We need our own survey AUV: an untethered, torpedo-shaped vehicle that maps pipeline and cable routes with side-scan sonar, run by our crews from hired workboats. Renting is eating the margin, and we lose days whenever a rented one needs its owner's technician, so our own people must be able to strip and mend this one. We'd build 12 a year for our teams. It works in the sea down to 200 m, runs 26 hours at 3 knots, does 5 knots flat out, and must still steer when it creeps.

The launch frames that we already own have saddles for a round hull of 324 mm. With everything that sticks out it has to fit in 4.8 m long, 380 mm wide and 700 mm high. The deck trolley is plated for 213 kg, so that's the dry weight I want. One crane hook lifts it, with whatever water it carries, in a swell: count on 2 g. Batteries get changed on a wet deck without opening a seal, and our chargers and payload gear run on a nominal 30 V. If the electronics die, or any one watertight compartment floods, it must come up by itself and be findable at night.

Aim for 90,000 euros each in parts and labour, leaving out the sensors and navigation. We're a small machining and fabrication shop: the biggest lathe swings 300 mm, and there are two fitters. At a dozen a year there's no money for production moulds.

The designer's answer:

**Where to keep the sea out**

At 200 m the sea presses with 2.0 MPa. The obvious layout is one dry hull of 324 mm. It would stand the pressure, but it encloses about 325 L, and even a tenth of that is 33 kg of water, which no sensible drop weight can lift. It also means breaking a big seal at every battery change. So I let the hull flood and keep only the electronics dry.

One housing could hold both the vehicle's electronics and the payload's. I split them into two like housings because of the flooding rule. Each takes in about 5.7 kg of water (an estimate, with foam filling the idle room under its rack). A steel drop weight beside each housing weighs 4.7 kg in water, and I trim the vehicle 2.4 kg light. With one housing flooded and both weights shed, 2 × 4.7 + 2.4 − 5.7 = 6.1 kg of lift remains. One double housing would leave 0.4 kg.

The housings are 6061 tubes, 400 mm long, bored to 176 mm, with a 6 mm wall at the waist. The hoop stress is 2.0 × 94 / 6 = 31 MPa.

The batteries can't be dry boxes of this shape. A 12.5 mm acetal wall spanning 115 mm would see 0.5 × 2.0 × (115 / 12.5)² = 85 MPa, more than acetal stands. Filled with oil behind a rolling bladder, the same case carries almost nothing. Eight 3.7 V bricks in series give 29.6 V. Three packs hold 24 × 180 = 4,320 Wh, or 166 W for 26 hours.

The packs stand lid down on a flat, oil-filled junction box with blind-mate wet connectors. Guide pins hold each pack true before the plug enters its socket. A change means 14 cover screws, the foam and a lift, and no seal is opened. The two packs beside the lifting bail slide 70 mm clear of it on the way out.

**Steering at a crawl**

Fins lose force with the square of speed: at 1 knot they have a twenty-fifth of what they have at 5. They also catch in a launch frame. I swing a ducted propeller on a gimbal instead, ±15° in pitch and yaw. The duct is 320 mm across, so with the helm amidships it stays within the hull's outline.

Each axis has a screw actuator with a 0.36 N m gear motor. The screw's lead is 1.27 mm, and at about 32% efficiency it pushes with 2π × 360 / 1.27 × 0.32 = 570 N. The screw locks itself, so holding a helm angle takes no current. At full helm and 5 knots I estimate that the duct asks for 15.4 N m. Yaw's lever shrinks to 29 mm at one end of its swing, which leaves about 16.5 N m. Pitch has at least 21. Yaw's margin is thin.

If the yaw actuator were anchored to the hull, full pitch would drag a centred yaw up to about 5° off. So an arm on the gimbal ring carries its anchor, and the actuator pitches along with the ring.

The propeller needs about 4.3 N m at 590 rpm for 5 knots. The motor gives 0.5 N m, and through a 10:1 gearhead about 4.5 N m; at that speed it turns at 5,900 of its 6,000 rpm. A 6001 bearing takes the 170 N of thrust that I allow for: along its axis it may carry a quarter of its static rating of 2.4 kN. Motor, gears, actuators and controller run in oil, held 21 to 34 kPa above the sea by a spring compensator, so their seals never see the depth. Hoses with slack cross the gimbal and carry wires and oil. Each unplugs at the controller through a valved plug.

**One hook, four sections**

My tally of the dry vehicle is about 245 kg. With 90 kg of flood water at 2 g, the hook pulls (245 + 90) × 19.6 = 6.6 kN. An 18 mm bail of 316 rod is welded to a 16 mm foot and bolted with two M10 to a 20 mm frame. Cheek plates tie that frame to two side rails, which are the hull's backbone. The cheeks' dowel holes are reamed with the screws tight, so frame and cheeks stay together as a marked set.

The hull splits into nose, payload, battery and tail so that two fitters can handle it with a hoist: a section averages 245 / 4 = 61 kg. Bolted flanges would need a ring of screws at every joint. I use a V clamp with one M6 bolt. Ahead of the middle joint hang about 120 kg, some 0.75 m out: 1.8 kN m at 2 g. At the flange that is 1.8 × 10⁶ / (π × 153²) = 24 N/mm, and the two 15° flanks turn it into about 2 kN of band tension, or 89 MPa in a 28 × 0.8 mm band that yields at 205. The bolt needs a set torque that keeps its pull between 2 and 4.6 kN. The harder spot is where rail meets ring: pivoting on the rail's lower edge, the top M8 takes 8.5 kN of the 16.5 at which it yields.

**Making twelve without moulds**

The price rules out moulds, and hand-laid glass skins would eat the fitters' time. The skins are 6 mm ASA, vacuum formed. Upper and lower halves of a section have the same form, so four tools make eight fairings and the router cuts the differences. The long ones have slotted screw holes, because in 30 K the ASA grows about 2 mm from its fixed screws.

The same thrift gives one joint ring six times, one housing twice and one housing frame four times. The rings are 313 mm across, too big for our lathe, so they are milled. The flat hull frames and the trim plates are laser cut. Duct, propeller and mast are sintered nylon, since twisted blades and vanes need no tool that way. The mast's head is potted solid under a clear cap, so the strobe shows and no air is left for the sea to press on.

Lift comes from rigid foam of 224 kg/m³, which gives 1.025 − 0.224 = 0.80 kg per litre. It is routed to fill the bays and sealed with paint. Zinc anodes sit on every ring, and on the two gimbal links that plastic bushes cut off from the hull.

Assembly runs from skeletons to skins: housings between frames, then rails, rings, foam and fairings. The sections are clamped together, their cables are plugged in from the empty battery bays, and then packs, top foam and battery cover go on.

**Against the brief**

- Hull of 324 mm: met. Envelope: met, at 4,330 × 337 × 599 mm with mast and band lugs, and within 4,350 × 375 × 625 mm with the duct at full helm, of the 4,800 × 380 × 700 allowed.
- Dry weight of 213 kg: missed. It stays the specified figure, but I count about 245 kg, 15% over, so this is open. Foam, trim plates and two drop weights make a level vehicle that comes back flooded, but either 32 kg must come off or the trolley must be uprated. I have to ask you which; until then the vehicle mustn't ride on it.
- 200 m: to be tested. The tubes carry 31 MPa and the flat 17 mm caps about 1.24 × 2.0 × (90 / 17)² = 70, of the 240 at which 6061 yields.
- 26 hours at 3 knots: to be tested. I estimate 95 W for the propeller and 55 W for electronics, against 166 W. The 16 W left must cover steering and cold or ageing cells; if they don't, the packs need bigger bricks.
- 5 knots, and steering at a crawl: to be tested. Motor and yaw have little in hand at full speed. Once the packs sag below 30 × 5,900 / 6,000 = 29.5 V, the motor can't hold 590 rpm, so it must be wound for more speed. If the duct asks for more than my estimate, yaw needs a stronger gear motor.
- Lift at 2 g: to be tested. I estimate 104 MPa in bail and foot pulled square and 133 at 20°, against a yield of 205. The dry vehicle hangs about 11° tail down, and in a swell it could crush someone guiding it into the saddles. So a tag line at each end keeps the crew clear: one on the nose eye, one on an eye of 10 mm aluminium plate that stands up through the tail's cover and is held to the yoke frame by two M6. Pulled with 500 N square to its face, that plate bends with 59 MPa, of the 240 at which it yields. The lines go in the vehicle's kit. At launch they are rove double, and pulled out before the propeller turns; at recovery a pole snaps them on.
- Battery change without opening a seal: met. Nominal 30 V: met, at 29.6 V.
- Coming up dead or flooded: to be tested in a tank. Each weight's release has an emergency unit with its own cells, which fires it when the computer's heartbeat stops. The tail's unit also keeps the strobe alive for the night search.
- Mending by our own crews: met in layout, with screws, clamps and plugs nearly everywhere. The potted mast head can't be opened and is replaced whole.
- 90,000 euros: not costed. Shared tools, repeated parts and laser-cut plate serve it, but the parts list and the fitters' hours must be priced before release.

It is trimmed for the sea. In fresh water it would be about 3.6 kg heavy and would need more foam.

design.py (build123d, millimetres) builds the pieces and their assembly, and ends with product, the parts list, where each made piece names the folder of its shop programs. Its other words: bodies: what moves as one, the first standing still; joins: how the copies of a body hold; joints: a tree, each at 0 in the pose drawn; loops: pins that close a linkage; couples: gears, screws, belts and cables; cables: drawn only; order: each copy with the way it comes from, and how far; show: about six seconds of the product at work; yearly: how many are made in a year; spec: the ratings, loads, sizes and flows of such a product; drives: what moves each axis; balances: it walks, flies, swims or balances; unit: two parts of one bought reducer or screw; tolerances: datums, sizes and fits that matter, by piece. Part 1 of 5:

FILE: design.py
"""Free-flooded survey AUV: four banded hull sections and one ducted propeller on a gimbal."""

import math
from functools import cache
from typing import NamedTuple

from build123d import *


# Stations run along the hull axis from the gimbal centre to the nose. Heights count from that axis.
# A corner with a third number is rounded (positive) or chamfered (negative); a number between two corners is an arc's radius.
# Turned sections are (x, radius), and grooves are (x, width, radius of the bottom).
X, Y, Z = Vector(1, 0, 0), Vector(0, 1, 0), Vector(0, 0, 1)
SIDES = (1, -1)

# ---- Hull
HULL_R, WALL, SEAM = 162, 6, 0.25
INNER_R = HULL_R - WALL
FRAME_R = INNER_R - 0.5
TAIL_END, TAPER_START, TAPER_R = 8, 520, 1640
AFT_JOINT, MID_JOINT, FORE_JOINT = JOINTS = (1330, 2710, 3840)
NOSE_START, NOSE_R, NOSE_END, NOSE_TIP = 3970, 385, 4128, 4136
NOSE_PLATE_X, NOSE_SCREW_X = 4100, 4118
RAIL_SCREW_ANGLE, RING_SCREW_ANGLE, RING_SCREW_X, NOSE_SCREW_ANGLES = 8, 12, 33, (17, 29, 41)
TAIL_SCREW_X = [815 + 202 * k for k in range(3)]
BATTERY_SCREW_X = [2020 + 195 * k for k in range(-3, 4)]
PAYLOAD_SCREW_X = [3275 + 200 * k for k in range(-2, 3)]
VENT_X, VENT_Y, VENT_D, TAIL_VENT_X = (1745, 2335), (68, 86), 8, 1085
NOSE_VENT_X, NOSE_VENT_Y, NOSE_VENT = 3990, 70, (30, 7)
DRAIN_D, AIR_VENT_X, AIR_VENT_D = 12, (2800, 3400), 6  # the payload's bays vent at the crown
SLOT_W, SLOT_PLAY, SHELL_GAP = 6, 2, 2  # a long fairing is fixed at one station and grows from there by 2 mm in 30 K

# ---- Section joint: two like rings, a V-channel clamp in halves, and a band
RING_L, RING_WEB, RING_BORE_R, RING_BAR = 42, 12, 140, 16
RING_PAD_Y, RING_WINDOW_Y, RING_PIN_Y = 132, 116, 127
CLIP_Y, CLIP_Z, CLIP_SCREW_Y, CLIP_W, SOCKET_D, SOCKET_Z, SOCKET_TAIL = 40, 8, 8, 13, 16, 20, 40  # the cables part here, under the battery cover
FLANGE_R, FLANGE_T, NECK_R, FLANK_ANGLE = 156.5, 10, 150, 15
CLAMP_W, CLAMP_ARC = 40, 176
SKIRT_X, SKIRT_R = CLAMP_W / 2 + 0.5, INNER_R - 0.05
BAND_W, BAND_T, BAND_BEND = 28, 0.8, 1
BAND_R = HULL_R - BAND_T
LUG_T, LUG_Z, LUG_TOP, BAND_BOLT_Y = 15, (10, 30), 175, 168.5

# ---- Skeleton
# Lifted full of water at 2 g, the hull bends its middle joint with 1.8 kN m: 8.5 kN in the top screw of each rail, which yields at 16.5.
RAIL_Y, RAIL_H, RAIL_END_Y, RAIL_END_Z, RAIL_RELIEF_Y = 134, 70, 141.5, (9, 26), 148.5
RAIL_WEB, RAIL_POCKET_W, RAIL_LAND, RAIL_END_L = 5, 28, 14, 36
FRAME_T, FRAME_SCREW_Z = 10, 9
PACK_FRAME_X, PACK_FRAME_TOP, PACK_WINDOW_Y, LIFT_WINDOW = (1374, 1768, 2566, 3490), 60, 112, (87, 85)
BAIL_X, LIFT_FRAME_T, LIFT_FRAME_TOP = 2172, 20, 130
# A cheek plate braces the lifting frame to each rail. With the rated load 20 degrees off square, none of their M8 screws takes over 2.5 kN of the 9.5 that it bears in shear.
CHEEK_T, CHEEK_SCREW_X, CHEEK_SCREW_Z, CHEEK_PIN_Z, CHEEK_EDGE = 8, (45, 70), (20, 62), 41, 13
CHEEK_Y, CHEEK_HALF, CHEEK_TOP = RAIL_Y - CHEEK_T, CHEEK_SCREW_X[1] + CHEEK_EDGE, CHEEK_SCREW_Z[1] + CHEEK_EDGE
BAIL_D, BAIL_HALF, BAIL_HEIGHT, BAIL_LEAN, BAIL_BEND = 18, 58, 85, 28, 27
BAIL_SLOT, BAIL_FOOT, BAIL_BOLT_Y, BAIL_BOLT_SUNK = (172, 22), (156, 90, 16), 28, 6
EYE_X, EYE_R, EYE_D, EYE_Z, EYE_DEPTH = 3940, 35, 12, 160, 12
EYE_BEAM_T, EYE_BEAM_Z, EYE_SCREW_Z, NOSE_SCREW_Z = 20, (28, 88, 150), (40, 80, 120), (95, 111)
LINE_D, LINE_TURNS, LINE_SQUEEZE = 10, (25, 36), 0.4
BEAM_W, BEAM_T, BEAM_SCREW = 80, 12, 30
LOG_X, LOG_D, LOG_H = 1218, 120, 142
# A drop weight of 4.7 kg in water hangs beside each dry housing. Shedding both lifts either housing full of water (5.7 kg), and leaves the mast's head clear of the sea.
WEIGHT_X, WEIGHT_D, WEIGHT_H, RELEASE_D, RELEASE_H = (1102, 3420), 90, 115, 80, 40
WEIGHT_RECESS, WEIGHT_PLAY, SAFING_GRIP, SAFING_PARK = 3, 3, 15, 26  # on deck a screw through its middle locks each weight to its magnet; at sea it is parked beside that hole
EMERGENCY_Y, EMERGENCY_D, EMERGENCY_H, EMERGENCY_SCREW = 88, 56, 60, 15
TRIM_T, TRIM_PLATES, TRIM_TOP, TRIM_R, TRIM_SCREW_Z = 6, {1: 4, -1: 13}, -37, 136, (-75, -105)  # stacks before and behind the fore joint level the vehicle
KEEL_PLATE, KEEL_PLATES, KEEL_SCREW_X = (260, 110, 4), 1, 118  # plates amidships set its weight
ANODE, ANODE_Z, SMALL_ANODE, ARM_ANODE, MOTOR_ANODE_Y = (30, 20), -20, (14, 6), (150, -22.5), 29

# ---- Mast and the fittings on the tail's back
DECK_X, DECK_W, DECK_Z, DECK_T, DECK_SCREW_Y = (350, 990), 130, 118, 6, 55
DECK_TOP = DECK_Z + DECK_T
MAST_X, MAST_H, MAST_CHORD, MAST_T, MAST_BORE = 886, 245, 64, 26, 12
MAST_BASE, MAST_SOCKET = (124, 48, 36), 22
MAST_FLANGE, MAST_SCREW = (88, 22, 8.5), 35  # under the cover, clear of the cap's overhang
CAP_SIZE, CAP_OFFSET, CAP_WALL, HEAD_T, GUSSET = (122, 46, 30), -23, 3, 4, (30, 24)
CAP_ROOM = (CAP_SIZE[0] - 2 * CAP_WALL, CAP_SIZE[1] - 2 * CAP_WALL, CAP_SIZE[2] - CAP_WALL - 1)
ANTENNA, ANTENNA_FEET, MAST_LEAD_D, MAST_LEAD_Y = (104, 34, 3), 2, 4, 2.2
POUR_HOLES, POTTING_DEPTH = (((-72, 0), 6), ((12, 16.3), 3), ((12, -16.3), 3)), 25  # the head is filled cap down, through the first; the others and the bore vent it
SWITCH_X, SWITCH_SIZE, SWITCH_SCREW = 403, (84, 38, 33), (0, 29)
MODEM_X, MODEM_D, MODEM_H, MODEM_SCREW = 577, 84, 52, (51, 0)
BEACON_X, BEACON_D, BEACON_H, BEACON_SCREW = 685, 64, 46, (0, 42)
DEPTH_X, DEPTH_Y, DEPTH_D, DEPTH_H, DEPTH_SCREW = 822, -48, 32, 28, (25, 0)
FITTING_FLANGE = 5

# ---- Battery packs, which stand lid down on the junction box
PACK_L, PACK_W, PACK_PLAY = 381, 133, 1.5
PACK_X = [x + PACK_PLAY for x in (PACK_FRAME_X[0] + FRAME_T, PACK_FRAME_X[1] + FRAME_T, BAIL_X + LIFT_FRAME_T / 2)]
PACK_LIFT, PACK_SLIDE = 57, 70  # off its pins and over the bellows, and clear of the bail
GASKET_T, GASKET_SET, RIM_T, RIM_SET = 1, 0.85, 2, 1.6  # flat gaskets and the diaphragms' rims, free and squeezed
LID_H, LID_W, LID_INSET, LID_FLOOR, LID_SCREW_Y = 31, 130, 1.5, 7, 59
LID_SCREW_X, LID_END_X, LID_END_Y = [12 + 42.5 * k for k in range(9)], (8, 352), 20
CASE_H, CELL_ROOM_X, CELL_ROOM_W, CELL_ROOM_H, CELL_ROOM_R = 127, (14, 336), 108, 115, 11
CASE_Z = LID_H + GASKET_SET
BRICKS, BRICK_PITCH, BRICK, BRICK_R = 8, 36.75, (36.7, 107, 112), 8
CELL_PAD, BLADDER_PAD_W, ROOF_PAD, ROOF_PAD_RIM = (CELL_ROOM_H - 0.4, 88, 20), 104, (282, CELL_ROOM_W, 4), 15  # open-celled and soaked in oil; the bricks may swell by 7 %
RELIEF_AT = (175, 27)
CONNECTOR_D, CONNECTOR_FLANGE, KEY_PIN, KEY_PIN_Y, PLUG_STUD, SOCKET_STUD = 20, 34, 3, 13.5, 13, 16  # a pin clocks each half of the blind-mate pair
SOCKET_X, GUIDES, GUIDE_D, PACK_GAP = 32, ((32, 47), (32, -47), (364, 47)), 8, 8
GUIDE_L, GUIDE_TIP, GUIDE_PLAY = 18, 5, 0.1  # the pins hold the pack true 4 mm before the plug enters its socket
PACK_BOARD, PACK_BOARD_X, BOSS_H, BOARD_T, BOARD_INSET = (240, 70), 195, 5, 1.6, 5
END_PLATE_D, END_PLATE_T, END_SCREW_R, END_SCREWS = 118, 5, 54, 16
# The bladder's bore opens into the cell room. Filled at 20 C with the cells empty, it gives 280 cm3 outward, for 243 of swelling and 25 of warmth, and 35 inward, for 20 of cold.
BLADDER_D, BLADDER_L, BLADDER_RIM_D, BLADDER_FILL, BLADDER_FOLD = 92, 41, 100, 46, 4
STRAP_X, STRAP_W, STRAP_T, STRAP_CAP = (7.5, 355), 20, 3, (32, 26, 5.5)
FILL_X, OIL_WAY_D = 325, 12
BOX_X, BOX_W, BOX_H, BOX_Z, BOX_LID_T = (PACK_FRAME_X[0], 2650), 110, 23, -134, 8
BOX_ROOM_W, BOX_ROOM_H, BOX_END_WALL, BOX_SCREW_Y, BOX_PORT_Y = 80, 18, 14, 48, 30
BELLOWS_X, BELLOWS_D, BELLOWS_FOLD, BELLOWS_DEEP, BELLOWS_FOLDS = 2617, 96, 10, 8, 4  # 2 L of oil move 65 cm3 between 2 and 45 C; it gives 160
PENETRATOR_L, SHORE_X, SHORE_OPENING = 22, 2622, (56, 92)
FUSE, FUSE_SPOTS = (40, 14, 12), {"tail": (1455, -28), "payload": (2520, 10), "shore": (2520, -12), "network": (1930, 18)}
NETWORK_SWITCH, NETWORK_AT = (60, 28, 14), (2040, 25)
BOX_LID_Z = BOX_Z + BOX_H + GASKET_SET
BOX_TOP = BOX_LID_Z + BOX_LID_T

# ---- Dry housings, alike for the vehicle's and the payload's electronics
MAIN_X, PAYLOAD_X, HOUSING_Z = 765, 3075, -40
TUBE_L, TUBE_R, TUBE_BORE_R, TUBE_SEAT_R, TUBE_SCREW_R = 400, 100, 88, 90, 95
TUBE_WAIST_R, TUBE_LAND, TUBE_RAMP = 94, 30, 20  # 31 MPa at 200 m
CAP_FLANGE, CAP_SPIGOT, CAP_PILOT_R, CAP_FLOOR, CAP_PORT_R, TOP_PORT_Z = 15, 18, 85, -2, 52, 64
BAY = TUBE_L + 2 * CAP_FLANGE
SHEET_T, STANDOFF_H = 3, 8
RACK = dict(face=CAP_FLOOR, length=362, half=73, neck=30, neck_l=22, top=-20, rise=38, skirt=24)  # a channel, borne at both ends
RACK_END, RACK_PLATE_T, RACK_PLATE_R, RACK_VENT = CAP_FLOOR - RACK["length"], 10, TUBE_BORE_R - 0.3, (55, 10, 24)
LEAK_PROBE, LEAK_PROBE_Z, LEAK_PROBE_SCREW = (4, 28, 16), -76, 10
RACK_DRAIN_D, RACK_DRAIN_Z = 10, -79  # water from the plain cap reaches the probe when it stands 4 mm deep
FILLER_X, FILLER_SIDE = (RACK_END + 12, -24), ((67, RACK["top"] - SHEET_T), (67, -48), (36, -79))
POWER_BOARD, POWER_BOARD_X = (100, 110), -78
COMPUTER, COMPUTER_X, INERTIAL, INERTIAL_X, UNIT_INSET = (100, 96, 60), -188, (110, 100, 75), -302, 8
ARRAY_ANGLE, ARRAY_R, ARRAY_W, ARRAY_SCREW, ARRAY_WINDOW, ARRAY_WINDOW_Y = -40, (132, 153), 46, 14, (380, 26), 121
PLUG_END, ANGLE_PLUG = 62, (46, 24)  # from a bulkhead to the end of its plug; to the axis of an angle plug's lead

# ---- Rigid polyurethane subsea foam of 224 kg/m3, rated beyond 200 m, and sealed with paint. With oil and cables the vehicle floats level, 2.4 kg light in sea water.
FOAM_R, FOAM_PLAY, FOAM_CROWN, TOP_FOAM_Z, PACK_FOAM_TOP = INNER_R - 0.1, 0.5, 151, 65, 128  # over a flat crown air runs to the vents
PACK_FOAM_X, PACK_FOAM_RIDGE = (PACK_FRAME_X[0] + FRAME_T + FOAM_PLAY, PACK_FRAME_X[1] - FOAM_PLAY), (60, 69)  # half the ridge's width, and how far it stops short for the bail's foot
SIDE_FOAM_Y, STRAP_GROOVE, CHEEK_RECESS_Y = (67, RAIL_Y - 0.5), (80, 9), CHEEK_Y - 0.5
CHEEK_FOAM_X, CHEEK_FOAM_Y, TIE_GROOVE_W = (298.3, 395.7), DECK_W / 2 + 0.5, 16.3
FLANK_FOAM_X, FLANK_FOAM_Y = (416.5, 539.5), (94, RAIL_Y - 0.1)
BELLY_FOAM_X, BELLY_FOAM_Z = (420.5, 534.5), 78
SADDLE_FOAM_Y, SADDLE_R = 45, TUBE_R + 0.3
HALF_FOAM_L, HALF_FOAM_NOTCH, HALF_FOAM_STEP, HALF_FOAM_Z, RAIL_REBATE = 297, (96, 110), (6, 84), 12.5, (RAIL_Y - 0.5, RAIL_H / 2 + 0.1)
LOG_FOAM_X, LOG_FOAM_Z, CABLE_GROOVE, CABLE_GROOVE_Y = (996, 1287.5), BEAM_T / 2 + 0.2, (20, 22), (-80, 46, 80)
PLUG_NOTCH, UNIT_ROOM = (1052, 62), ((1020, 1149), (-120, 92), 62)  # in the log's foam, for the plugs, and for the emergency unit and the leads
TRIM_FOAM_L, TRIM_FOAM_Z = 80, 13
NOSE_FOAM_Y, NOSE_REBATE = 0.1, (EYE_BEAM_Z[0] - 2, EYE_BEAM_T / 2 + 0.3)
LINER_X, LINER_BORE_R, LINER_Z, LINER_WINDOW = (90, 279.5), (86.5, 120), 10.2, (190, -68, -18)

# ---- Gimbal
SWING = 15
GIMBAL_R, GIMBAL_X, GIMBAL_BORE_R, GIMBAL_SIDE, GIMBAL_SEAT = 64, (-14, 12), 51, 62, 48
BUSH_D, BUSH_L, BUSH_FLANGE, PIVOT_D, SHOULDER_L, PIVOT_M, PIVOT_THREAD = 10, 9, 1, 8, 12, 6, 11  # ISO 7379
THRUST_WASHER = (8.4, 16, 1.6)  # under each head; the shortest shoulder still stands 0.3 over the stack, so it always seats first
END_PLAY, PIVOT_PLAY = 0.1, 0.07  # at each flange, and across each shoulder
PIN_D, PIN_L, YOKE_PIN_Z, HORN_PIN_Y, YAW_HORN_PIN_Y = 3, 8, 6.5, 5.5, (-29, -19)  # dowels of the arms and brackets
YOKE_X, TAIL_FRAME_X, TAIL_FRAME_T = 280, 404, 12
YOKE_ARM_T, YOKE_ARM_SCREW_Y = 20, (106, 118)
TAIL_EYE, TAIL_EYE_Z, TAIL_EYE_D, TAIL_EYE_SCREW_Z = (30, 10), (102, 178), 16, (110, 128)  # for a tag line: width and thickness, foot and top, hole
TIE_D, TIES = 16, [(88 * a, 50 * b) for a in SIDES for b in SIDES]
PITCH_LEVER, HORN_REACH, HORN_T, HORN_HALF, HORN_SCREW_Y = 56, 22, 12, 17, 11
YAW_PIN, YAW_Z, YAW_HORN_T, YAW_HORN_SCREW = (44, -47), 8, 12, (-29, 7)
ARM_Y, ARM_T, ARM_SCREWS = -51.5, 15, ((-52, -25.5), (-47.5, -33))
EAR_GAP = BUSH_L / 2 + BUSH_FLANGE

# ---- Steering actuator; x runs from the rod's eye at mid stroke
ACTUATOR_L, ROD_D, ROD_END, LEAD = 224, 12, 76, 1.27
SCREW_D, NUT_D, NUT_L = 6.35, 9.5, 16  # 1/4-20 Acme
CAN_R, CAN_BORE_R, CAN_X, CAN_WALL_X, CAN_SCREW_R = 21, 15, (93, 200), (100, 115), 18
GLAND_X, THRUST_X, GEAR_MOTOR_SCREW_R, CAN_PORT_X = 27, 94, 11, 207

# ---- Thruster
BODY_R, BODY_FRONT, BODY_NECK_R, BODY_SEAT_X = 49, 14, 44, -22
HUB_X, HUB_R, HUB_WALL, HUB_SCREW_X, VANES, BLADES = (-38, -96), (52, 30.5), 5, -62, 8, 3
HUB_LAND = 7  # a level step in the body's cone, on which the drill starts square for the duct's screws
MOTOR_R, MOTOR_X, MOTOR_SCREW_R, MOTOR_PORT_Z = 34, (-10, 38), 30, 16
PRELOAD_GAP, SLIDING, WAVE_WASHER = 0.9, 0.005, (15.6, 12.8, 0.2)  # the motor's outer rings slide in H7, and a wave washer loads them
STATOR_X, STATOR_R, STATOR_BORE_R, STACK, WINDING, ROTOR_BORE_R, AIR_GAP = 2, 25, 18, 16, 4, 13, 0.5
PLATE_X, MOTOR_BEARING_X = (-20, -14, -4), (-9, 28)
GEARHEAD_R, GEARHEAD_END, GEARHEAD_SCREW_R, GEAR_RATIO = 21, -58, 16.5, 10
GEAR_CASE_R, GEAR_CASE_END, OUTPUT_BEARING_X, RETAINER_END, RETAINER_SCREW_R = 26, -94, -86, -101, 20
SHAFT_R, SHAFT_END, SHAFT_FLAT, SET_SCREW_X = 6, -182, (30, 4.5), -174
SLEEVE_R, SLEEVE_L, OUTPUT_L, KEY_W, KEY_L, KEY_TOP = 11.3, 16.5, 14, 4, 12, 7.5  # key DIN 6885 4 x 4
SPINNER_X, SPINNER_R, BLADE_X, BLADE_PITCH, EDGE_T = (-98, -194), (34.5, 9), -137, 330, 1.2
BLADE_ROWS = ((14, 32, 11), (45, 44, 9), (80, 48, 6.5), (115, 37, 4), (140.5, 14, 2))  # radius, chord, thickness
VANE_ROWS = ((36, -63, 42, 8, 12), (95, -84, 35, 6.5, 6), (154, -105, 26, 5, 3))  # radius, middle, chord, thickness, skew
PRINT_PLAY = 0.25
DUCT_SECTION = [(-169, 146.8), 300, (-70, 160, 2.5), 150, (-169, 145.2)]

# ---- Tail controller and oil compensator
CONTROLLER_Z, CONTROLLER_R, CONTROLLER_BORE_R, CONTROLLER_L, CONTROLLER_SCREW_R, CONTROLLER_CAP = 45, 55, 46, 130, 50.5, 12
CONTROLLER_PORTS, CONTROLLER_END_PORT = ((14, 26), (-14, 26), (-30, 2)), 22
TRAY = dict(face=-8, length=109, half=42, neck=14, neck_l=9, top=-8, rise=26)
TAIL_BOARD, TAIL_BOARD_X, DRIVE, DRIVE_X = (96, 80), -68, (60, 50, 20), -68
COMPENSATOR_Z, COMPENSATOR_R, CYLINDER_R, COMPENSATOR_SCREW_R = -68, 46, 35, 41.5
CHAMBER_L, BONNET_L, PISTON_X, PISTON_R, SPRING_D, SPRING_WIRE, SPRING_L, SPRING_FREE = 30, 70, -21, 32, 40, 3, 69, 116
BONNET_PILOT = 2

# ---- Plugs on the boards, by their first pin
FEED_Y, FEED_PITCH = (-19, 10), 7.2  # inlet and outlet
PACK_PLUGS = {"feed": -102, "cell taps": (104, 10), "thermistor": (104, -18), "bus": (96, 24), "main switch": (88, -28)}
CORE_OUTLETS, WET_OUTLETS = ("computer", "inertial unit"), ("Doppler log", "mast", "modem", "tracking", "depth sensor")
POWER_PLUGS = {"feed": -40, "magnetic switch": (8, 28), **{name: (38, -27 + 11 * k) for k, name in enumerate(CORE_OUTLETS + WET_OUTLETS)}}
TAIL_PLUGS = {"feed": -38, "bus": (-16, 33), "drive command": (22, 33), "pitch": (41, 12), "yaw": (41, -14)}

# ---- Fasteners: pitch, clearance hole, head diameter, hexagon socket
METRIC = {3: (0.5, 3.4, 5.5, 2.5), 4: (0.7, 4.5, 7, 3), 5: (0.8, 5.5, 8.5, 4), 6: (1, 6.6, 10, 5), 8: (1.25, 9, 13, 6), 10: (1.5, 11, 16, 8)}
WASHER = (6.4, 12, 1.6)
TIGHT = 0.004  # on the radius of each bearing seat
BEARINGS = {"688": (8, 16, 5, 10.6), "6901": (12, 24, 6, 15.8), "6001": (12, 28, 8, 17.1)}  # bore, outside, width, inner ring


def hull_radius(x, inset=0):
    """Radius at a station of the surface that lies inset under the skin."""
    run, bend = (TAPER_START - x, TAPER_R) if x < TAPER_START else (max(x - NOSE_START, 0), NOSE_R)
    return HULL_R - bend + math.sqrt((bend - inset) ** 2 - run ** 2)


def hub_radius(x):
    return HUB_R[0] + (HUB_R[1] - HUB_R[0]) * (x - HUB_X[0]) / (HUB_X[1] - HUB_X[0])


def flank(r):
    """Half the width of the clamp's V at a radius."""
    return FLANGE_T + (FLANGE_R - r) * math.tan(math.radians(FLANK_ANGLE))


def polar(r, angle):
    return r * math.cos(math.radians(angle)), r * math.sin(math.radians(angle))


def around(r, count, start=0):
    return [polar(r, start + 360 * k / count) for k in range(count)]


def corners(size, inset, x=0):
    return [(x + a * (size[0] / 2 - inset), b * (size[1] / 2 - inset)) for a in SIDES for b in SIDES]


def leg(radius, side):
    return math.sqrt(radius ** 2 - side ** 2)


# ---- Outlines
PITCH_PIN = (GIMBAL_X[1] + HORN_REACH, -PITCH_LEVER)
YAW_ANCHOR = (YAW_PIN[0] + leg(ACTUATOR_L, ARM_Y - YAW_PIN[1]), ARM_Y)
YOKE_FRONT, TAIL_FRAME_FRONT = YOKE_X + TAIL_FRAME_T, TAIL_FRAME_X + TAIL_FRAME_T
HOUSING_FRAME_X = [x + k for x in (MAIN_X, PAYLOAD_X) for k in (-BAY / 2 - FRAME_T, BAY / 2)]
RAIL_SPANS = {"tail": (TAIL_FRAME_FRONT, AFT_JOINT - RING_L), "battery": (AFT_JOINT + RING_L, MID_JOINT - RING_L), "payload": (MID_JOINT + RING_L, FORE_JOINT - RING_L)}
SHELL_X = SKIRT_X + SHELL_GAP
SHELL_SPANS = {"tail": (TAIL_END, AFT_JOINT - SHELL_X), "battery": (AFT_JOINT + SHELL_X, MID_JOINT - SHELL_X), "payload": (MID_JOINT + SHELL_X, FORE_JOINT - SHELL_X), "nose": (FORE_JOINT + SKIRT_X, NOSE_END)}

RING_SECTION = [(0, 0), (0, FLANGE_R, -0.5), (FLANGE_T, FLANGE_R), (flank(NECK_R), NECK_R), (SKIRT_X, NECK_R), (SKIRT_X, SKIRT_R), (RING_L, SKIRT_R, -0.5), (RING_L, 0)]
CLAMP_LIP_R, CLAMP_FLOOR_R = NECK_R + 1, FLANGE_R + 0.5
CLAMP_HALF = [(CLAMP_W / 2, BAND_R), (CLAMP_W / 2, CLAMP_LIP_R), (flank(CLAMP_LIP_R) + 0.03, CLAMP_LIP_R), (flank(CLAMP_FLOOR_R) + 0.03, CLAMP_FLOOR_R)]
CLAMP_SECTION = CLAMP_HALF + [(-x, r) for x, r in reversed(CLAMP_HALF)]
LUG_OUTLINE = [(leg(HULL_R, LUG_Z[0]) - 0.3, LUG_Z[0]), (LUG_TOP, LUG_Z[0]), (LUG_TOP, LUG_Z[1], 2), (leg(HULL_R, LUG_Z[1]) - 0.3, LUG_Z[1])]
RAIL_SECTION = [(RAIL_Y, -RAIL_H / 2, -3), (leg(SKIRT_R, RAIL_H / 2), -RAIL_H / 2), -SKIRT_R, (leg(SKIRT_R, RAIL_H / 2), RAIL_H / 2), (RAIL_Y, RAIL_H / 2, -3)]
CHEEK_SIDE = [(CHEEK_EDGE + 3, CHEEK_TOP, 6), (CHEEK_HALF, CHEEK_EDGE + 3, 6), (CHEEK_HALF, -CHEEK_EDGE - 3, 6), (CHEEK_EDGE + 3, -CHEEK_TOP, 6)]
CHEEK_OUTLINE = CHEEK_SIDE + [(-x, z, r) for x, z, r in reversed(CHEEK_SIDE)]
NOSE_PLATE_SECTION = [(NOSE_TIP, 0), (NOSE_TIP, hull_radius(NOSE_END, WALL) - 16), -22, (NOSE_END, hull_radius(NOSE_END, WALL) - 0.05), -(NOSE_R - WALL), (NOSE_PLATE_X, hull_radius(NOSE_PLATE_X, WALL) - 0.05), (NOSE_PLATE_X, 88, -1), (NOSE_PLATE_X + 22, 88, 2), (NOSE_PLATE_X + 22, 0)]
EYE_BEAM_X, EYE_BEAM_TOP = (FORE_JOINT + RING_WEB, NOSE_PLATE_X), EYE_BEAM_Z[2]
EYE_BEAM_OUTLINE = [(EYE_BEAM_X[0], EYE_BEAM_Z[0]), (FORE_JOINT + RING_L, EYE_BEAM_Z[0], 10), (EYE_X + 20, EYE_BEAM_Z[1], 30), (NOSE_PLATE_X, EYE_BEAM_Z[1]), (NOSE_PLATE_X, NOSE_SCREW_Z[1] + 7),
                    (EYE_X + EYE_R + 17, EYE_BEAM_TOP, 10), (EYE_X - EYE_R - 15, EYE_BEAM_TOP, 3), (FORE_JOINT + RING_L + 2, EYE_SCREW_Z[2] + 12, 10), (EYE_BEAM_X[0], EYE_SCREW_Z[2] + 12)]
WEIGHT_SECTION = [(WEIGHT_RECESS, 0), (WEIGHT_RECESS, RELEASE_D / 2 + 0.5), (0, RELEASE_D / 2 + 0.5 + WEIGHT_RECESS / 2), (0, WEIGHT_D / 2, -1), (WEIGHT_H, WEIGHT_D / 2, -3), (WEIGHT_H, 0)]
GUIDE_PIN_SECTION = [(-6, 0), (-6, GUIDE_D / 2 + 0.025, -0.5), (0, GUIDE_D / 2 + 0.025), (0, 8, -0.3), (PACK_GAP, 8, -0.3), (PACK_GAP, (GUIDE_D - GUIDE_PLAY) / 2),
                     (PACK_GAP + GUIDE_L, (GUIDE_D - GUIDE_PLAY) / 2), (PACK_GAP + GUIDE_L + GUIDE_TIP, 2), (PACK_GAP + GUIDE_L + GUIDE_TIP, 0)]
END_PLATE_SECTION = [(0, 10), (0, END_PLATE_D / 2 - 0.1, -0.5), (END_PLATE_T, END_PLATE_D / 2 - 0.1, -0.3), (END_PLATE_T, 10, -1)]
LID_ROOM = [(CELL_ROOM_X[0], -22, 9), (54, -22, 7), (54, -44, 9), (CELL_ROOM_X[1], -44, 9), (CELL_ROOM_X[1], 44, 9), (54, 44, 9), (54, 22, 7), (CELL_ROOM_X[0], 22, 9)]

TUBE_HALF = [(TUBE_L / 2 - TUBE_LAND - TUBE_RAMP, TUBE_WAIST_R), (TUBE_L / 2 - TUBE_LAND, TUBE_R), (TUBE_L / 2, TUBE_R, -0.5), (TUBE_L / 2, TUBE_SEAT_R + 0.7), (TUBE_L / 2 - 2, TUBE_SEAT_R), (TUBE_L / 2 - CAP_SPIGOT - 2, TUBE_SEAT_R), (TUBE_L / 2 - CAP_SPIGOT - 6, TUBE_BORE_R)]
TUBE_SECTION = TUBE_HALF + [(-p[0], *p[1:]) for p in reversed(TUBE_HALF)]
CAP_SECTION = [(CAP_FLOOR, 0), (CAP_FLOOR, 80, 2), (-CAP_SPIGOT, 80, -0.5), (-CAP_SPIGOT, TUBE_SEAT_R - 0.04, -1), (0, TUBE_SEAT_R - 0.04), (0, TUBE_R, -0.5), (CAP_FLANGE, TUBE_R, -0.5), (CAP_FLANGE, CAP_PILOT_R - 0.2), (CAP_FLANGE + 6, CAP_PILOT_R - 0.2, -1), (CAP_FLANGE + 6, 78, -0.5), (CAP_FLANGE, 78, 2), (CAP_FLANGE, 0)]
CAP_GROOVES = [(-14.5, 4.2, 87.5), (-8, 4.2, 87.5)]
RACK_PLATE_X = RACK_END - RACK_PLATE_T
RACK_PLATE_SECTION = [(RACK_END, 0), (RACK_END, RACK_PLATE_R, -0.5), (RACK_PLATE_X, RACK_PLATE_R, -1), (RACK_PLATE_X, 0)]
RACK_PLATE_GROOVES = [(RACK_END - 6.8, 4.2, TUBE_BORE_R - 2.5)]  # its O-ring centres the rack in the bore
FILLER_OUTLINE = [*FILLER_SIDE, *((-y, z) for y, z in reversed(FILLER_SIDE))]

YOKE_FACE = GIMBAL_SIDE + END_PLAY + BUSH_FLANGE
YOKE_ARM_OUTLINE = [(-10, YOKE_FACE), (12, YOKE_FACE, 10), (60, 76, 20), (YOKE_X, YOKE_ARM_SCREW_Y[0] - 6), (YOKE_X, YOKE_ARM_SCREW_Y[1] + 6), (YOKE_X - 30, YOKE_ARM_SCREW_Y[1] + 6, 20), (60, 87, 20), (12, YOKE_FACE + BUSH_L, 10), (-10, YOKE_FACE + BUSH_L, -2)]
GIMBAL_SECTION = [(GIMBAL_X[0], GIMBAL_SEAT - 2), (GIMBAL_X[0], leg(GIMBAL_R, GIMBAL_X[0])), GIMBAL_R, (GIMBAL_X[1], leg(GIMBAL_R, GIMBAL_X[1])), (GIMBAL_X[1], GIMBAL_SEAT - 2)]
HORN_OUTLINE = [(0, -HORN_HALF), (HORN_REACH + 6, -HORN_HALF, -1), (HORN_REACH + 6, -EAR_GAP, -1), (10.5, -EAR_GAP, 2.1), (10.5, HORN_HALF, -1), (0, HORN_HALF)]
YAW_HORN_OUTLINE = [(YAW_PIN[1] - 7, -12, 2), (-14, -12, 2), (-14, 12, 2), (-35, 12, 2), (-35, YAW_Z - EAR_GAP, 2.5), (YAW_PIN[1] - 7, YAW_Z - EAR_GAP, -0.5)]
ARM_OUTLINE = [(GIMBAL_X[1], -40), (20, -37, 10), (70, -37, 40), (130, -31, 40), (YAW_ANCHOR[0] - 14, -27, 20), (YAW_ANCHOR[0] + 7, -14, 6), (YAW_ANCHOR[0] + 7, YAW_Z - EAR_GAP, -1), (YAW_ANCHOR[0] - 6, YAW_Z - EAR_GAP, -1), (YAW_ANCHOR[0] - 6, -15, 3.5), (90, -15, 40), (60, -21, 20), (GIMBAL_X[1], -21)]  # relieved ahead of its heel, where it swings past the tray's rim

ROD_EYE_X = (-8, 12.5)
ROD_SECTION = [(-8, 0), (-8, 8, -1), (12, 8, -0.5), (12, ROD_D / 2 - 0.02), (ROD_END - 1.5, ROD_D / 2 - 0.02), (ROD_END, ROD_D / 2 - 0.45), (ROD_END, 0)]
SCREW_THREAD_X = (43, 90.5)
SCREW_SECTION = [(SCREW_THREAD_X[0], 0), (SCREW_THREAD_X[0], SCREW_D / 2, -0.7), (91, SCREW_D / 2), (91, 6 + TIGHT, -0.4), (CAN_WALL_X[0], 6 + TIGHT), (CAN_WALL_X[0], 7.5, -0.3), (111, 7.5, -0.3), (111, 0)]
SCREW_GROOVES = [(THRUST_X - 1.1, 1.1, 5.75)]
GUIDE_TUBE_SECTION = [(GLAND_X, 10, -0.4), (GLAND_X, 13, -0.5), (87, 13, 1), (87, CAN_R, -0.5), (CAN_X[0], CAN_R, -0.3), (CAN_X[0], CAN_BORE_R - 0.03), (CAN_WALL_X[0] - 0.1, CAN_BORE_R - 0.03, -0.5), (CAN_WALL_X[0] - 0.1, 12 - TIGHT, -0.3), (THRUST_X, 12 - TIGHT), (THRUST_X, 10), (62, 10), (62, ROD_D / 2 + 0.025), (GLAND_X + 10, ROD_D / 2 + 0.025), (GLAND_X + 10, 10)]
GUIDE_TUBE_GROOVES = [(95.5, 2.1, 13.75)]
CAN_SECTION = [(CAN_X[0], CAN_BORE_R, -0.6), (CAN_X[0], CAN_R, -0.3), (CAN_X[1], CAN_R, -0.3), (CAN_X[1], CAN_BORE_R, -0.6), (CAN_WALL_X[1], CAN_BORE_R), (CAN_WALL_X[1], 8.05), (CAN_WALL_X[0] + 0.5, 8.05), (CAN_WALL_X[0] + 0.5, 9.5), (CAN_WALL_X[0], 9.5), (CAN_WALL_X[0], CAN_BORE_R)]
CAN_END_X = CAN_X[1] + 14
CAN_END_SECTION = [(CAN_END_X - 2, 0), (CAN_END_X - 2, 8), (CAN_X[1] - 6, 8), (CAN_X[1] - 6, CAN_BORE_R - 0.03, -0.5), (CAN_X[1], CAN_BORE_R - 0.03), (CAN_X[1], CAN_R, -0.3), (CAN_END_X, CAN_R, -0.3), (CAN_END_X, 10), (ACTUATOR_L + 8, 10, -1), (ACTUATOR_L + 8, 0)]
CAN_END_GROOVES = [(CAN_X[1] - 4, 2.1, 13.75)]

LAND_X = (HUB_SCREW_X + HUB_LAND / 2, HUB_SCREW_X - HUB_LAND / 2)
LAND_R = hub_radius(LAND_X[1])
BODY_SECTION = [(BODY_FRONT, MOTOR_R + 0.05, -1), (BODY_FRONT, leg(BODY_R, BODY_FRONT)), -BODY_R, (-leg(BODY_R, BODY_NECK_R), BODY_NECK_R), (HUB_X[0], BODY_NECK_R), (HUB_X[0], HUB_R[0]), (LAND_X[0], hub_radius(LAND_X[0])), (LAND_X[0], LAND_R, 0.5), (LAND_X[1], LAND_R),
                (HUB_X[1], HUB_R[1]), (HUB_X[1], GEAR_CASE_R + 0.15, -0.5), (BODY_SEAT_X, GEAR_CASE_R + 0.15, -1), (BODY_SEAT_X, MOTOR_R + 0.05)]
WASHER_SEAT_X = MOTOR_BEARING_X[1] + 5 + PRELOAD_GAP
MOTOR_CAN_SECTION = [(MOTOR_X[1], 0), (MOTOR_X[1], MOTOR_R, -0.5), (MOTOR_X[0], MOTOR_R, -0.5), (MOTOR_X[0], 26, -0.6), (PLATE_X[2] + 1, 26), (PLATE_X[2] + 2, STATOR_R + 0.025), (STATOR_X + STACK, STATOR_R + 0.025), (STATOR_X + STACK, 24), (MOTOR_BEARING_X[1], 24), (MOTOR_BEARING_X[1], 8 + SLIDING, -0.3), (WASHER_SEAT_X, 8 + SLIDING), (WASHER_SEAT_X, 6), (WASHER_SEAT_X + 0.6, 6), (WASHER_SEAT_X + 0.6, 0)]
INTERFACE_SECTION = [(PLATE_X[2], 8 + SLIDING, -0.3), (PLATE_X[2], 25.97, -0.5), (MOTOR_X[0], 25.97), (MOTOR_X[0], MOTOR_R, -0.3), (PLATE_X[1], MOTOR_R, -0.3), (PLATE_X[1], 22.97), (PLATE_X[0], 22.97, -0.5), (PLATE_X[0], 13.02, -0.3), (PLATE_X[0] + 2.5, 13.02), (PLATE_X[0] + 2.5, 6.5), (MOTOR_BEARING_X[0], 6.5), (MOTOR_BEARING_X[0], 8 + SLIDING)]
INTERFACE_GROOVES = [(MOTOR_X[0] + 2, 2.1, 24.75), (PLATE_X[0] + 2, 2.1, 21.75)]
ROTOR_X = (STATOR_X - 2, STATOR_X + STACK + 2)
ROTOR_FLAT_X, ROTOR_FLAT = (-30, -20), 2.5
ROTOR_SHAFT_SECTION = [(-30, 0), (-30, 3, -0.4), (-16, 3), (-16, 4 + TIGHT, -0.4), (PLATE_X[2], 4 + TIGHT), (PLATE_X[2], 5), (ROTOR_X[0] - 2, 5), (ROTOR_X[0] - 2, ROTOR_BORE_R + 1.5, -0.3), (ROTOR_X[0], ROTOR_BORE_R + 1.5), (ROTOR_X[0], ROTOR_BORE_R - 0.015), (ROTOR_X[1], ROTOR_BORE_R - 0.015, -0.5), (ROTOR_X[1], 5), (MOTOR_BEARING_X[1], 5), (MOTOR_BEARING_X[1], 4 + TIGHT), (MOTOR_BEARING_X[1] + 5, 4 + TIGHT, -0.4), (MOTOR_BEARING_X[1] + 5, 0)]
GEAR_CASE_SECTION = [(PLATE_X[1], 23, -0.6), (PLATE_X[1], MOTOR_R, -0.3), (BODY_SEAT_X, MOTOR_R, -0.5), (BODY_SEAT_X, GEAR_CASE_R), (GEAR_CASE_END, GEAR_CASE_R, -0.5), (GEAR_CASE_END, 14 - TIGHT, -0.6), (OUTPUT_BEARING_X + 8, 14 - TIGHT), (OUTPUT_BEARING_X + 8, 12), (GEARHEAD_END - 4, 12), (GEARHEAD_END - 4, GEARHEAD_R + 0.5), (PLATE_X[0] - 1, GEARHEAD_R + 0.5), (PLATE_X[0] - 1, 23)]
SEAL_X = RETAINER_END + 3
RETAINER_SECTION = [(OUTPUT_BEARING_X, 11, -0.5), (OUTPUT_BEARING_X, 13.97, -0.4), (GEAR_CASE_END, 13.97), (GEAR_CASE_END, GEAR_CASE_R, -0.3), (RETAINER_END, GEAR_CASE_R, -0.5), (RETAINER_END, 7), (SEAL_X, 7), (SEAL_X, 11)]
RETAINER_GROOVES = [(OUTPUT_BEARING_X - 4.5, 2.1, 12.75)]
SHAFT_FRONT = GEARHEAD_END - 2
SHAFT_SECTION = [(SHAFT_FRONT, 0), (SHAFT_FRONT, SLEEVE_R, -0.4), (SHAFT_FRONT - SLEEVE_L, SLEEVE_R, -0.4), (SHAFT_FRONT - SLEEVE_L, 8.5), (OUTPUT_BEARING_X + 8, 8.5, -0.4), (OUTPUT_BEARING_X + 8, SHAFT_R + TIGHT), (OUTPUT_BEARING_X, SHAFT_R + TIGHT), (OUTPUT_BEARING_X - 1, SHAFT_R - 0.01), (SHAFT_END + 2, SHAFT_R - 0.01), (SHAFT_END, SHAFT_R - 0.8), (SHAFT_END, 0)]
SHAFT_GROOVES = [(OUTPUT_BEARING_X - 1.1, 1.1, 5.75)]

CONTROLLER_CAN_SECTION = [(0, CONTROLLER_BORE_R, -0.8), (0, CONTROLLER_R, -0.5), (-CONTROLLER_L, CONTROLLER_R, -1.5), (-CONTROLLER_L, 0), (10 - CONTROLLER_L, 0), (10 - CONTROLLER_L, CONTROLLER_BORE_R, 1)]
CONTROLLER_CAP_SECTION = [(TRAY["face"], 0), (TRAY["face"], CONTROLLER_BORE_R - 0.04, -0.6), (0, CONTROLLER_BORE_R - 0.04), (0, CONTROLLER_R, -0.5), (CONTROLLER_CAP, CONTROLLER_R, -0.5), (CONTROLLER_CAP, 0)]
CONTROLLER_GROOVES = [(-5.5, 2.8, 44.5)]
DIAPHRAGM_RIM_R, DIAPHRAGM_X = 38, BONNET_PILOT - CHAMBER_L
CHAMBER_SECTION = [(0, 0), (0, COMPENSATOR_R, -0.5), (-CHAMBER_L, COMPENSATOR_R, -0.5), (-CHAMBER_L, DIAPHRAGM_RIM_R + 0.2, -0.3), (DIAPHRAGM_X + RIM_SET, DIAPHRAGM_RIM_R + 0.2), (DIAPHRAGM_X + RIM_SET, CYLINDER_R), (-10, CYLINDER_R, 1), (-10, 0)]
BONNET_END = -CHAMBER_L - BONNET_L
SPRING_X = PISTON_X - 4 - SPRING_L
BONNET_SECTION = [(DIAPHRAGM_X, CYLINDER_R, -0.5), (DIAPHRAGM_X, DIAPHRAGM_RIM_R + 0.1, -0.4), (-CHAMBER_L, DIAPHRAGM_RIM_R + 0.1), (-CHAMBER_L, COMPENSATOR_R, -0.5), (-CHAMBER_L - 12, COMPENSATOR_R, -0.5), (-CHAMBER_L - 12, CYLINDER_R + 4, 0.8), (BONNET_END + 14, CYLINDER_R + 4), (BONNET_END, 28), (BONNET_END, 8), (SPRING_X, 8), (SPRING_X, SPRING_D / 2 + 0.3), (SPRING_X + 10, SPRING_D / 2 + 0.3), (SPRING_X + 10, CYLINDER_R, 1)]
PISTON_SECTION = [(PISTON_X, 0), (PISTON_X, PISTON_R, 2), (PISTON_X - 25, PISTON_R, -0.5), (PISTON_X - 25, SPRING_D / 2 + 0.3, -1), (PISTON_X - 4, SPRING_D / 2 + 0.3), (PISTON_X - 4, 0)]


# ---- Holes. Each table serves the model, the programs and the screws' places.
class Bore(NamedTuple):
    at: Vector
    along: Vector
    d: float
    depth: float
    thread: float = 0  # nominal size, tapped to thread_depth
    thread_depth: float = 0
    pitch: float = 0
    sink: float = 0
    counter: tuple = ()  # diameter, depth
    reamed: bool = False


def tapped(at, along, m, depth, pitch=0):
    pitch = pitch or METRIC[m][0]
    return Bore(Vector(at), Vector(along), round(m - pitch + 0.01, 1), depth + 3 * pitch, m, depth, pitch)


def passing(at, along, m, depth, sunk=0, counter=0, washer=False):
    """A screw's clearance hole; sunk: how deep a countersunk head lies; counter: the depth of a counterbore."""
    return Bore(Vector(at), Vector(along), METRIC[m][1], depth, sink=round(2.24 * m + 2 * sunk, 2) if sunk else 0, counter=(2 * m + 1 if washer else METRIC[m][2] + 1, counter) if counter else ())


def plain(at, along, d, depth, reamed=False, counter=()):
    return Bore(Vector(at), Vector(along), d, depth, reamed=reamed, counter=counter)


def pin_holes(spots, along, slip=False):
    """Reamed for dowels, which are tight in one piece and slip into the other."""
    return [plain(at, along, PIN_D + 0.05 * slip, PIN_L / 2 + 1, reamed=True) for at in spots]


def radial(angle):
    return Vector(0, *polar(1, angle))


def skin(x, angle, inset=0):
    """A point under the skin, and the way in, square to it."""
    lean = (x - TAPER_START) / TAPER_R if x < TAPER_START else max(x - NOSE_START, 0) / NOSE_R
    out = X * lean + radial(angle) * leg(1, lean)
    return X * x + radial(angle) * hull_radius(x) - out * inset, -out


def seam_screws(stations, angle):
    return [passing(*skin(x, a), 5, WALL + 2, sunk=0.2) for x in stations for a in (angle, 180 - angle)]

def seam_threads(x, angle, shift=0):
    return [tapped(at - X * shift, way, 5, 12) for a in (angle, 180 - angle, 180 + angle, -angle) for at, way in [skin(x, a, WALL)]]


YOKE_SCREW_X, TAIL_FRAME_SCREW_X = YOKE_X + 5, TAIL_FRAME_X + 6
RAIL_STATIONS = {"tail": TAIL_SCREW_X, "battery": BATTERY_SCREW_X, "payload": PAYLOAD_SCREW_X}
SHELL_SCREWS = {name: seam_screws(stations, RAIL_SCREW_ANGLE) for name, stations in RAIL_STATIONS.items()}
SHELL_SLOTS = {name: [h for h in SHELL_SCREWS[name] if name == "tail" or h.at.X != stations[len(stations) // 2]] for name, stations in RAIL_STATIONS.items()}
SHELL_SCREWS["tail"] += seam_screws((YOKE_SCREW_X, TAIL_FRAME_SCREW_X), RING_SCREW_ANGLE)
SHELL_SCREWS["nose"] = seam_screws([NOSE_SCREW_X], RING_SCREW_ANGLE) + [h for a in NOSE_SCREW_ANGLES for h in seam_screws([FORE_JOINT + RING_SCREW_X], a)]
COVER_VENTS = {"battery": [plain(*skin(x, 90 + s * math.degrees(math.asin(y / HULL_R))), VENT_D, WALL + 2) for x in VENT_X for y in VENT_Y for s in SIDES],
               "tail": [plain(*skin(TAIL_VENT_X, 90), AIR_VENT_D, WALL + 2)],
               "payload": [plain(*skin(x, 90), AIR_VENT_D, WALL + 2) for x in AIR_VENT_X]}
DRAINS = {name: [plain(*skin(x, 90), DRAIN_D, WALL + 2) for x in stations] for name, stations in {"tail": (480,), "battery": (1570, 1970, 2370, 2630), "payload": (2800, 3320), "nose": (3950,)}.items()}

FRAME_STATIONS = {
    "tail": [(x + FRAME_T / 2, s * FRAME_SCREW_Z) for x in HOUSING_FRAME_X[:2] for s in SIDES] + [(x + s * BEAM_SCREW, 0) for x in (WEIGHT_X[0], LOG_X) for s in SIDES],
    "battery": [(x + FRAME_T / 2, s * FRAME_SCREW_Z) for x in PACK_FRAME_X[1:3] for s in SIDES],
    "payload": [(x + FRAME_T / 2, s * FRAME_SCREW_Z) for x in (*HOUSING_FRAME_X[2:], PACK_FRAME_X[3]) for s in SIDES] + [(WEIGHT_X[1] + s * BEAM_SCREW, 0) for s in SIDES]}
RAIL_SCREWS = {name: [passing((x, leg(SKIRT_R, z), z), -Y, 5, 24, sunk=0.5) for x, z in spots] for name, spots in FRAME_STATIONS.items()}
RAIL_HOLES = {name: RAIL_SCREWS[name] + [tapped(*skin(x, s * RAIL_SCREW_ANGLE, WALL), 5, 12) for x in RAIL_STATIONS[name] for s in SIDES]
              + [tapped((x, RAIL_END_Y, s * z), way, 8, 20) for x, way in zip(RAIL_SPANS[name], (X, -X)) for z in RAIL_END_Z[:1 if x == TAIL_FRAME_FRONT else 2] for s in SIDES] for name in RAIL_SPANS}
CHEEK_RAIL_SCREWS = [passing((BAIL_X + s * x, CHEEK_Y, 0), Y, 8, CHEEK_T, sunk=0.2) for x in CHEEK_SCREW_X for s in SIDES]  # on the rail's neutral axis
CHEEK_FRAME_SCREWS = [passing((BAIL_X, RAIL_Y, s * z), -Y, 8, CHEEK_T, sunk=0.2) for z in CHEEK_SCREW_Z for s in SIDES]
CHEEK_PINS = [plain((BAIL_X, RAIL_Y, s * CHEEK_PIN_Z), -Y, 8, CHEEK_T, reamed=True) for s in SIDES]
CHEEK_HOLES = CHEEK_RAIL_SCREWS + CHEEK_FRAME_SCREWS + CHEEK_PINS
RAIL_HOLES["battery"] += [tapped(h.at + Y * CHEEK_T, Y, 8, 14.2) for h in CHEEK_RAIL_SCREWS]
RAIL_ENDS = [(a * RAIL_END_Y, b * z) for z in RAIL_END_Z for a in SIDES for b in SIDES]
RING_SCREWS = [passing((0, *p), X, 8, RING_L, counter=9) for p in RAIL_ENDS]
RING_BEAM_SCREWS = [passing((0, 0, z), X, 6, RING_WEB, sunk=0.2) for z in EYE_SCREW_Z]
RING_THREADS = [tapped((0, 0, z), X, 6, RING_WEB) for z in (*TRIM_SCREW_Z, ANODE_Z)] + [tapped((0, s * CLIP_SCREW_Y, CLIP_Z), X, 5, RING_WEB) for s in SIDES]
RING_HOLES = RING_SCREWS + RING_BEAM_SCREWS + RING_THREADS + [plain((0, RING_PIN_Y, 0), X, 8, RING_WEB, reamed=True), plain((0, -RING_PIN_Y, 0), X, 8.2, RING_WEB)]
RING_SIDE_HOLES = [h for a in NOSE_SCREW_ANGLES for h in seam_threads(FORE_JOINT + RING_SCREW_X, a, FORE_JOINT)]
LUG_HOLES = [passing((0, BAND_BOLT_Y, LUG_Z[1]), -Z, 6, 2 * LUG_Z[1])]
NOSE_PLATE_SCREWS = [passing((NOSE_TIP, 0, z), -X, 6, NOSE_TIP - NOSE_PLATE_X, counter=18, washer=True) for z in NOSE_SCREW_Z]
NOSE_PLATE_HOLES = NOSE_PLATE_SCREWS + seam_threads(NOSE_SCREW_X, RING_SCREW_ANGLE)
EYE_BEAM_HOLES = [tapped((x, h.at.Y, h.at.Z), h.along, 6, 15) for x, holes in zip(EYE_BEAM_X, (RING_BEAM_SCREWS, NOSE_PLATE_SCREWS)) for h in holes] + [plain((EYE_X + s * EYE_R, 0, EYE_BEAM_TOP), -Z, EYE_D + 0.2, EYE_DEPTH) for s in SIDES]
TRIM_SCREWS = [passing((TRIM_T, 0, z), -X, 6, TRIM_T) for z in TRIM_SCREW_Z]
KEEL_SCREWS = [passing((a * KEEL_SCREW_X, b * BOX_SCREW_Y, 0), Z, 5, KEEL_PLATE[2]) for a in SIDES for b in SIDES]
FRAME_THREADS = [tapped((FRAME_T / 2, a * RAIL_Y, b * FRAME_SCREW_Z), -Y * a, 5, 16) for a in SIDES for b in SIDES]


def box_threads(t):
    return [tapped((t / 2, s * BOX_SCREW_Y, BOX_Z - 20), Z, 5, 21) for s in SIDES]


def driver_ways(t, top):
    return [plain((t / 2, s * BOX_SCREW_Y, top), -Z, 6.5, 50) for s in SIDES]


def deck_threads(x):
    return [tapped((x, s * DECK_SCREW_Y, DECK_Z), -Z, 5, 12) for s in SIDES]


PACK_FRAME_HOLES = FRAME_THREADS + box_threads(FRAME_T)
LIFT_FRAME_HOLES = box_threads(LIFT_FRAME_T) + driver_ways(LIFT_FRAME_T, LIFT_FRAME_TOP) + [tapped((LIFT_FRAME_T / 2, s * BAIL_BOLT_Y, LIFT_FRAME_TOP), -Z, 10, 23) for s in SIDES]
LIFT_FRAME_HOLES += [tapped((LIFT_FRAME_T / 2, s * CHEEK_Y, h.at.Z), -Y * s, 8, 20) for h in CHEEK_FRAME_SCREWS for s in SIDES]
LIFT_FRAME_HOLES += [plain((LIFT_FRAME_T / 2, s * CHEEK_Y, h.at.Z), -Y * s, h.d, 14, reamed=True) for h in CHEEK_PINS for s in SIDES]
BAIL_BOLTS = [passing((0, s * BAIL_BOLT_Y, BAIL_FOOT[2]), -Z, 10, BAIL_FOOT[2], counter=BAIL_BOLT_SUNK) for s in SIDES]
BAIL_FOOT_HOLES = BAIL_BOLTS + [plain((s * BAIL_HALF, 0, BAIL_FOOT[2]), -Z, BAIL_D + 0.3, BAIL_FOOT[2]) for s in SIDES]
ARRAY_MID = sum(ARRAY_R) / 2
ARRAY_SPOTS = [radial(ARRAY_ANGLE) * ARRAY_MID + radial(ARRAY_ANGLE + 90) * s * ARRAY_SCREW for s in SIDES]
HOUSING_SCREWS = [passing((FRAME_T, y, z + HOUSING_Z), -X, 5, FRAME_T) for y, z in around(TUBE_SCREW_R, 4, 45)]
ARRAY_SCREWS = [passing((FRAME_T, s * p.Y, p.Z), -X, 5, FRAME_T) for s in SIDES for p in ARRAY_SPOTS]
ARRAY_CABLE = polar(ARRAY_MID, ARRAY_ANGLE)
HEAD_ROOMS = [plain((FRAME_T, y, z + HOUSING_Z), -X, 9.5, FRAME_T) for y, z in around(TUBE_SCREW_R, 4)]
HOUSING_FRAME_HOLES = HOUSING_SCREWS + HEAD_ROOMS + ARRAY_SCREWS + FRAME_THREADS + deck_threads(FRAME_T / 2)
BEAM_SCREWS = [passing((*p, BEAM_T / 2), -Z, 6, BEAM_T) for p in around(BEAM_SCREW, 4, 45)]
EMERGENCY_SCREWS = [passing((s * EMERGENCY_SCREW, EMERGENCY_Y, BEAM_T / 2), -Z, 6, BEAM_T) for s in SIDES]
BEAM_HOLES = BEAM_SCREWS + EMERGENCY_SCREWS + [tapped((a * BEAM_SCREW, b * RAIL_Y, 0), -Y * b, 5, 16) for a in SIDES for b in SIDES]
SAFING_HOLE = plain((WEIGHT_H, 0, 0), -X, METRIC[8][1], WEIGHT_H - WEIGHT_RECESS, counter=(16, WEIGHT_H - WEIGHT_RECESS - SAFING_GRIP))
PARKING_HOLE = tapped((WEIGHT_H, 0, SAFING_PARK), -X, 8, 27)

FITTINGS = [((SWITCH_X, 0), SWITCH_SCREW), ((MODEM_X, 0), MODEM_SCREW), ((BEACON_X, 0), BEACON_SCREW), ((DEPTH_X, DEPTH_Y), DEPTH_SCREW)]
FITTING_SPOTS = [(x + s * dx, y + s * dy) for (x, y), (dx, dy) in FITTINGS for s in SIDES]
DECK_SCREWS = [passing((x, s * DECK_SCREW_Y, DECK_TOP), -Z, 5, DECK_T, sunk=0.1) for x in (TAIL_FRAME_SCREW_X, *(x + FRAME_T / 2 for x in HOUSING_FRAME_X[:2])) for s in SIDES]
DECK_HOLES = DECK_SCREWS + [tapped((*p, DECK_TOP), -Z, 4, DECK_T) for p in FITTING_SPOTS] + [tapped((MAST_X, s * MAST_SCREW, DECK_TOP), -Z, 6, DECK_T) for s in SIDES]
MAST_SCREWS = [passing((0, s * MAST_SCREW, MAST_FLANGE[2]), -Z, 6, MAST_FLANGE[2]) for s in SIDES]


def connector_holes(at, along, depth):
    return [plain(at, along, CONNECTOR_D + 0.1, depth), plain(Vector(at) + Y * KEY_PIN_Y, along, KEY_PIN + 0.1, KEY_PIN + 0.5)]


LID_SPOTS = [(x, s * LID_SCREW_Y) for x in LID_SCREW_X for s in SIDES] + [(x, s * LID_END_Y) for x in LID_END_X for s in SIDES]
LID_SCREWS = [passing((*p, 0), Z, 4, LID_H, counter=12) for p in LID_SPOTS]
PACK_BOARD_SPOTS = corners(PACK_BOARD, BOARD_INSET, PACK_BOARD_X)
FILL_PORT = tapped((FILL_X, 0, 0), Z, 12, LID_FLOOR, 1.5)
GUIDE_HOLES = [plain((x, y, 0), Z, GUIDE_D + 0.2 * (x != SOCKET_X), GUIDE_L + GUIDE_TIP + 2, reamed=x == SOCKET_X) for x, y in GUIDES]  # the two beside the socket locate
LID_HOLES = LID_SCREWS + [FILL_PORT] + GUIDE_HOLES + connector_holes((SOCKET_X, 0, 0), Z, LID_FLOOR) + [tapped((*p, LID_FLOOR + BOSS_H), -Z, 3, 6) for p in PACK_BOARD_SPOTS]
END_SPOTS = around(END_SCREW_R, END_SCREWS, 180 / END_SCREWS)
END_PLATE_SCREWS = [passing((END_PLATE_T, *p), -X, 3, END_PLATE_T, sunk=0.1) for p in END_SPOTS]
END_PLATE_X = PACK_L - END_PLATE_T
RELIEF_PORT = tapped((*RELIEF_AT, CASE_H), -Z, 12, CASE_H - CELL_ROOM_H, 1.5)  # at the top, where gas gathers
CASE_HOLES = [RELIEF_PORT] + [tapped((*p, 0), Z, 4, 12) for p in LID_SPOTS] + [tapped((x, 0, CASE_H), -Z, 5, 12) for x in STRAP_X] + [tapped((END_PLATE_X, y, z + CASE_H / 2), -X, 3, 8) for y, z in END_SPOTS]
BOX_STATIONS = [PACK_FRAME_X[0] + FRAME_T / 2, PACK_FRAME_X[1] + FRAME_T / 2, BAIL_X, PACK_FRAME_X[2] + FRAME_T / 2]
# Only the lifting frame fixes the box. It slides in the two frames that are screwed to the rails, and its aft frame slides on the rails, 2 mm off the ring: bending the hull doesn't load it.
BOX_BOLT_SPOTS = [(x, s * BOX_SCREW_Y) for x in BOX_STATIONS[::2] for s in SIDES]
BOX_END_X = BOX_X[0] + BOX_END_WALL / 2, BOX_X[1] - BOX_END_WALL / 2
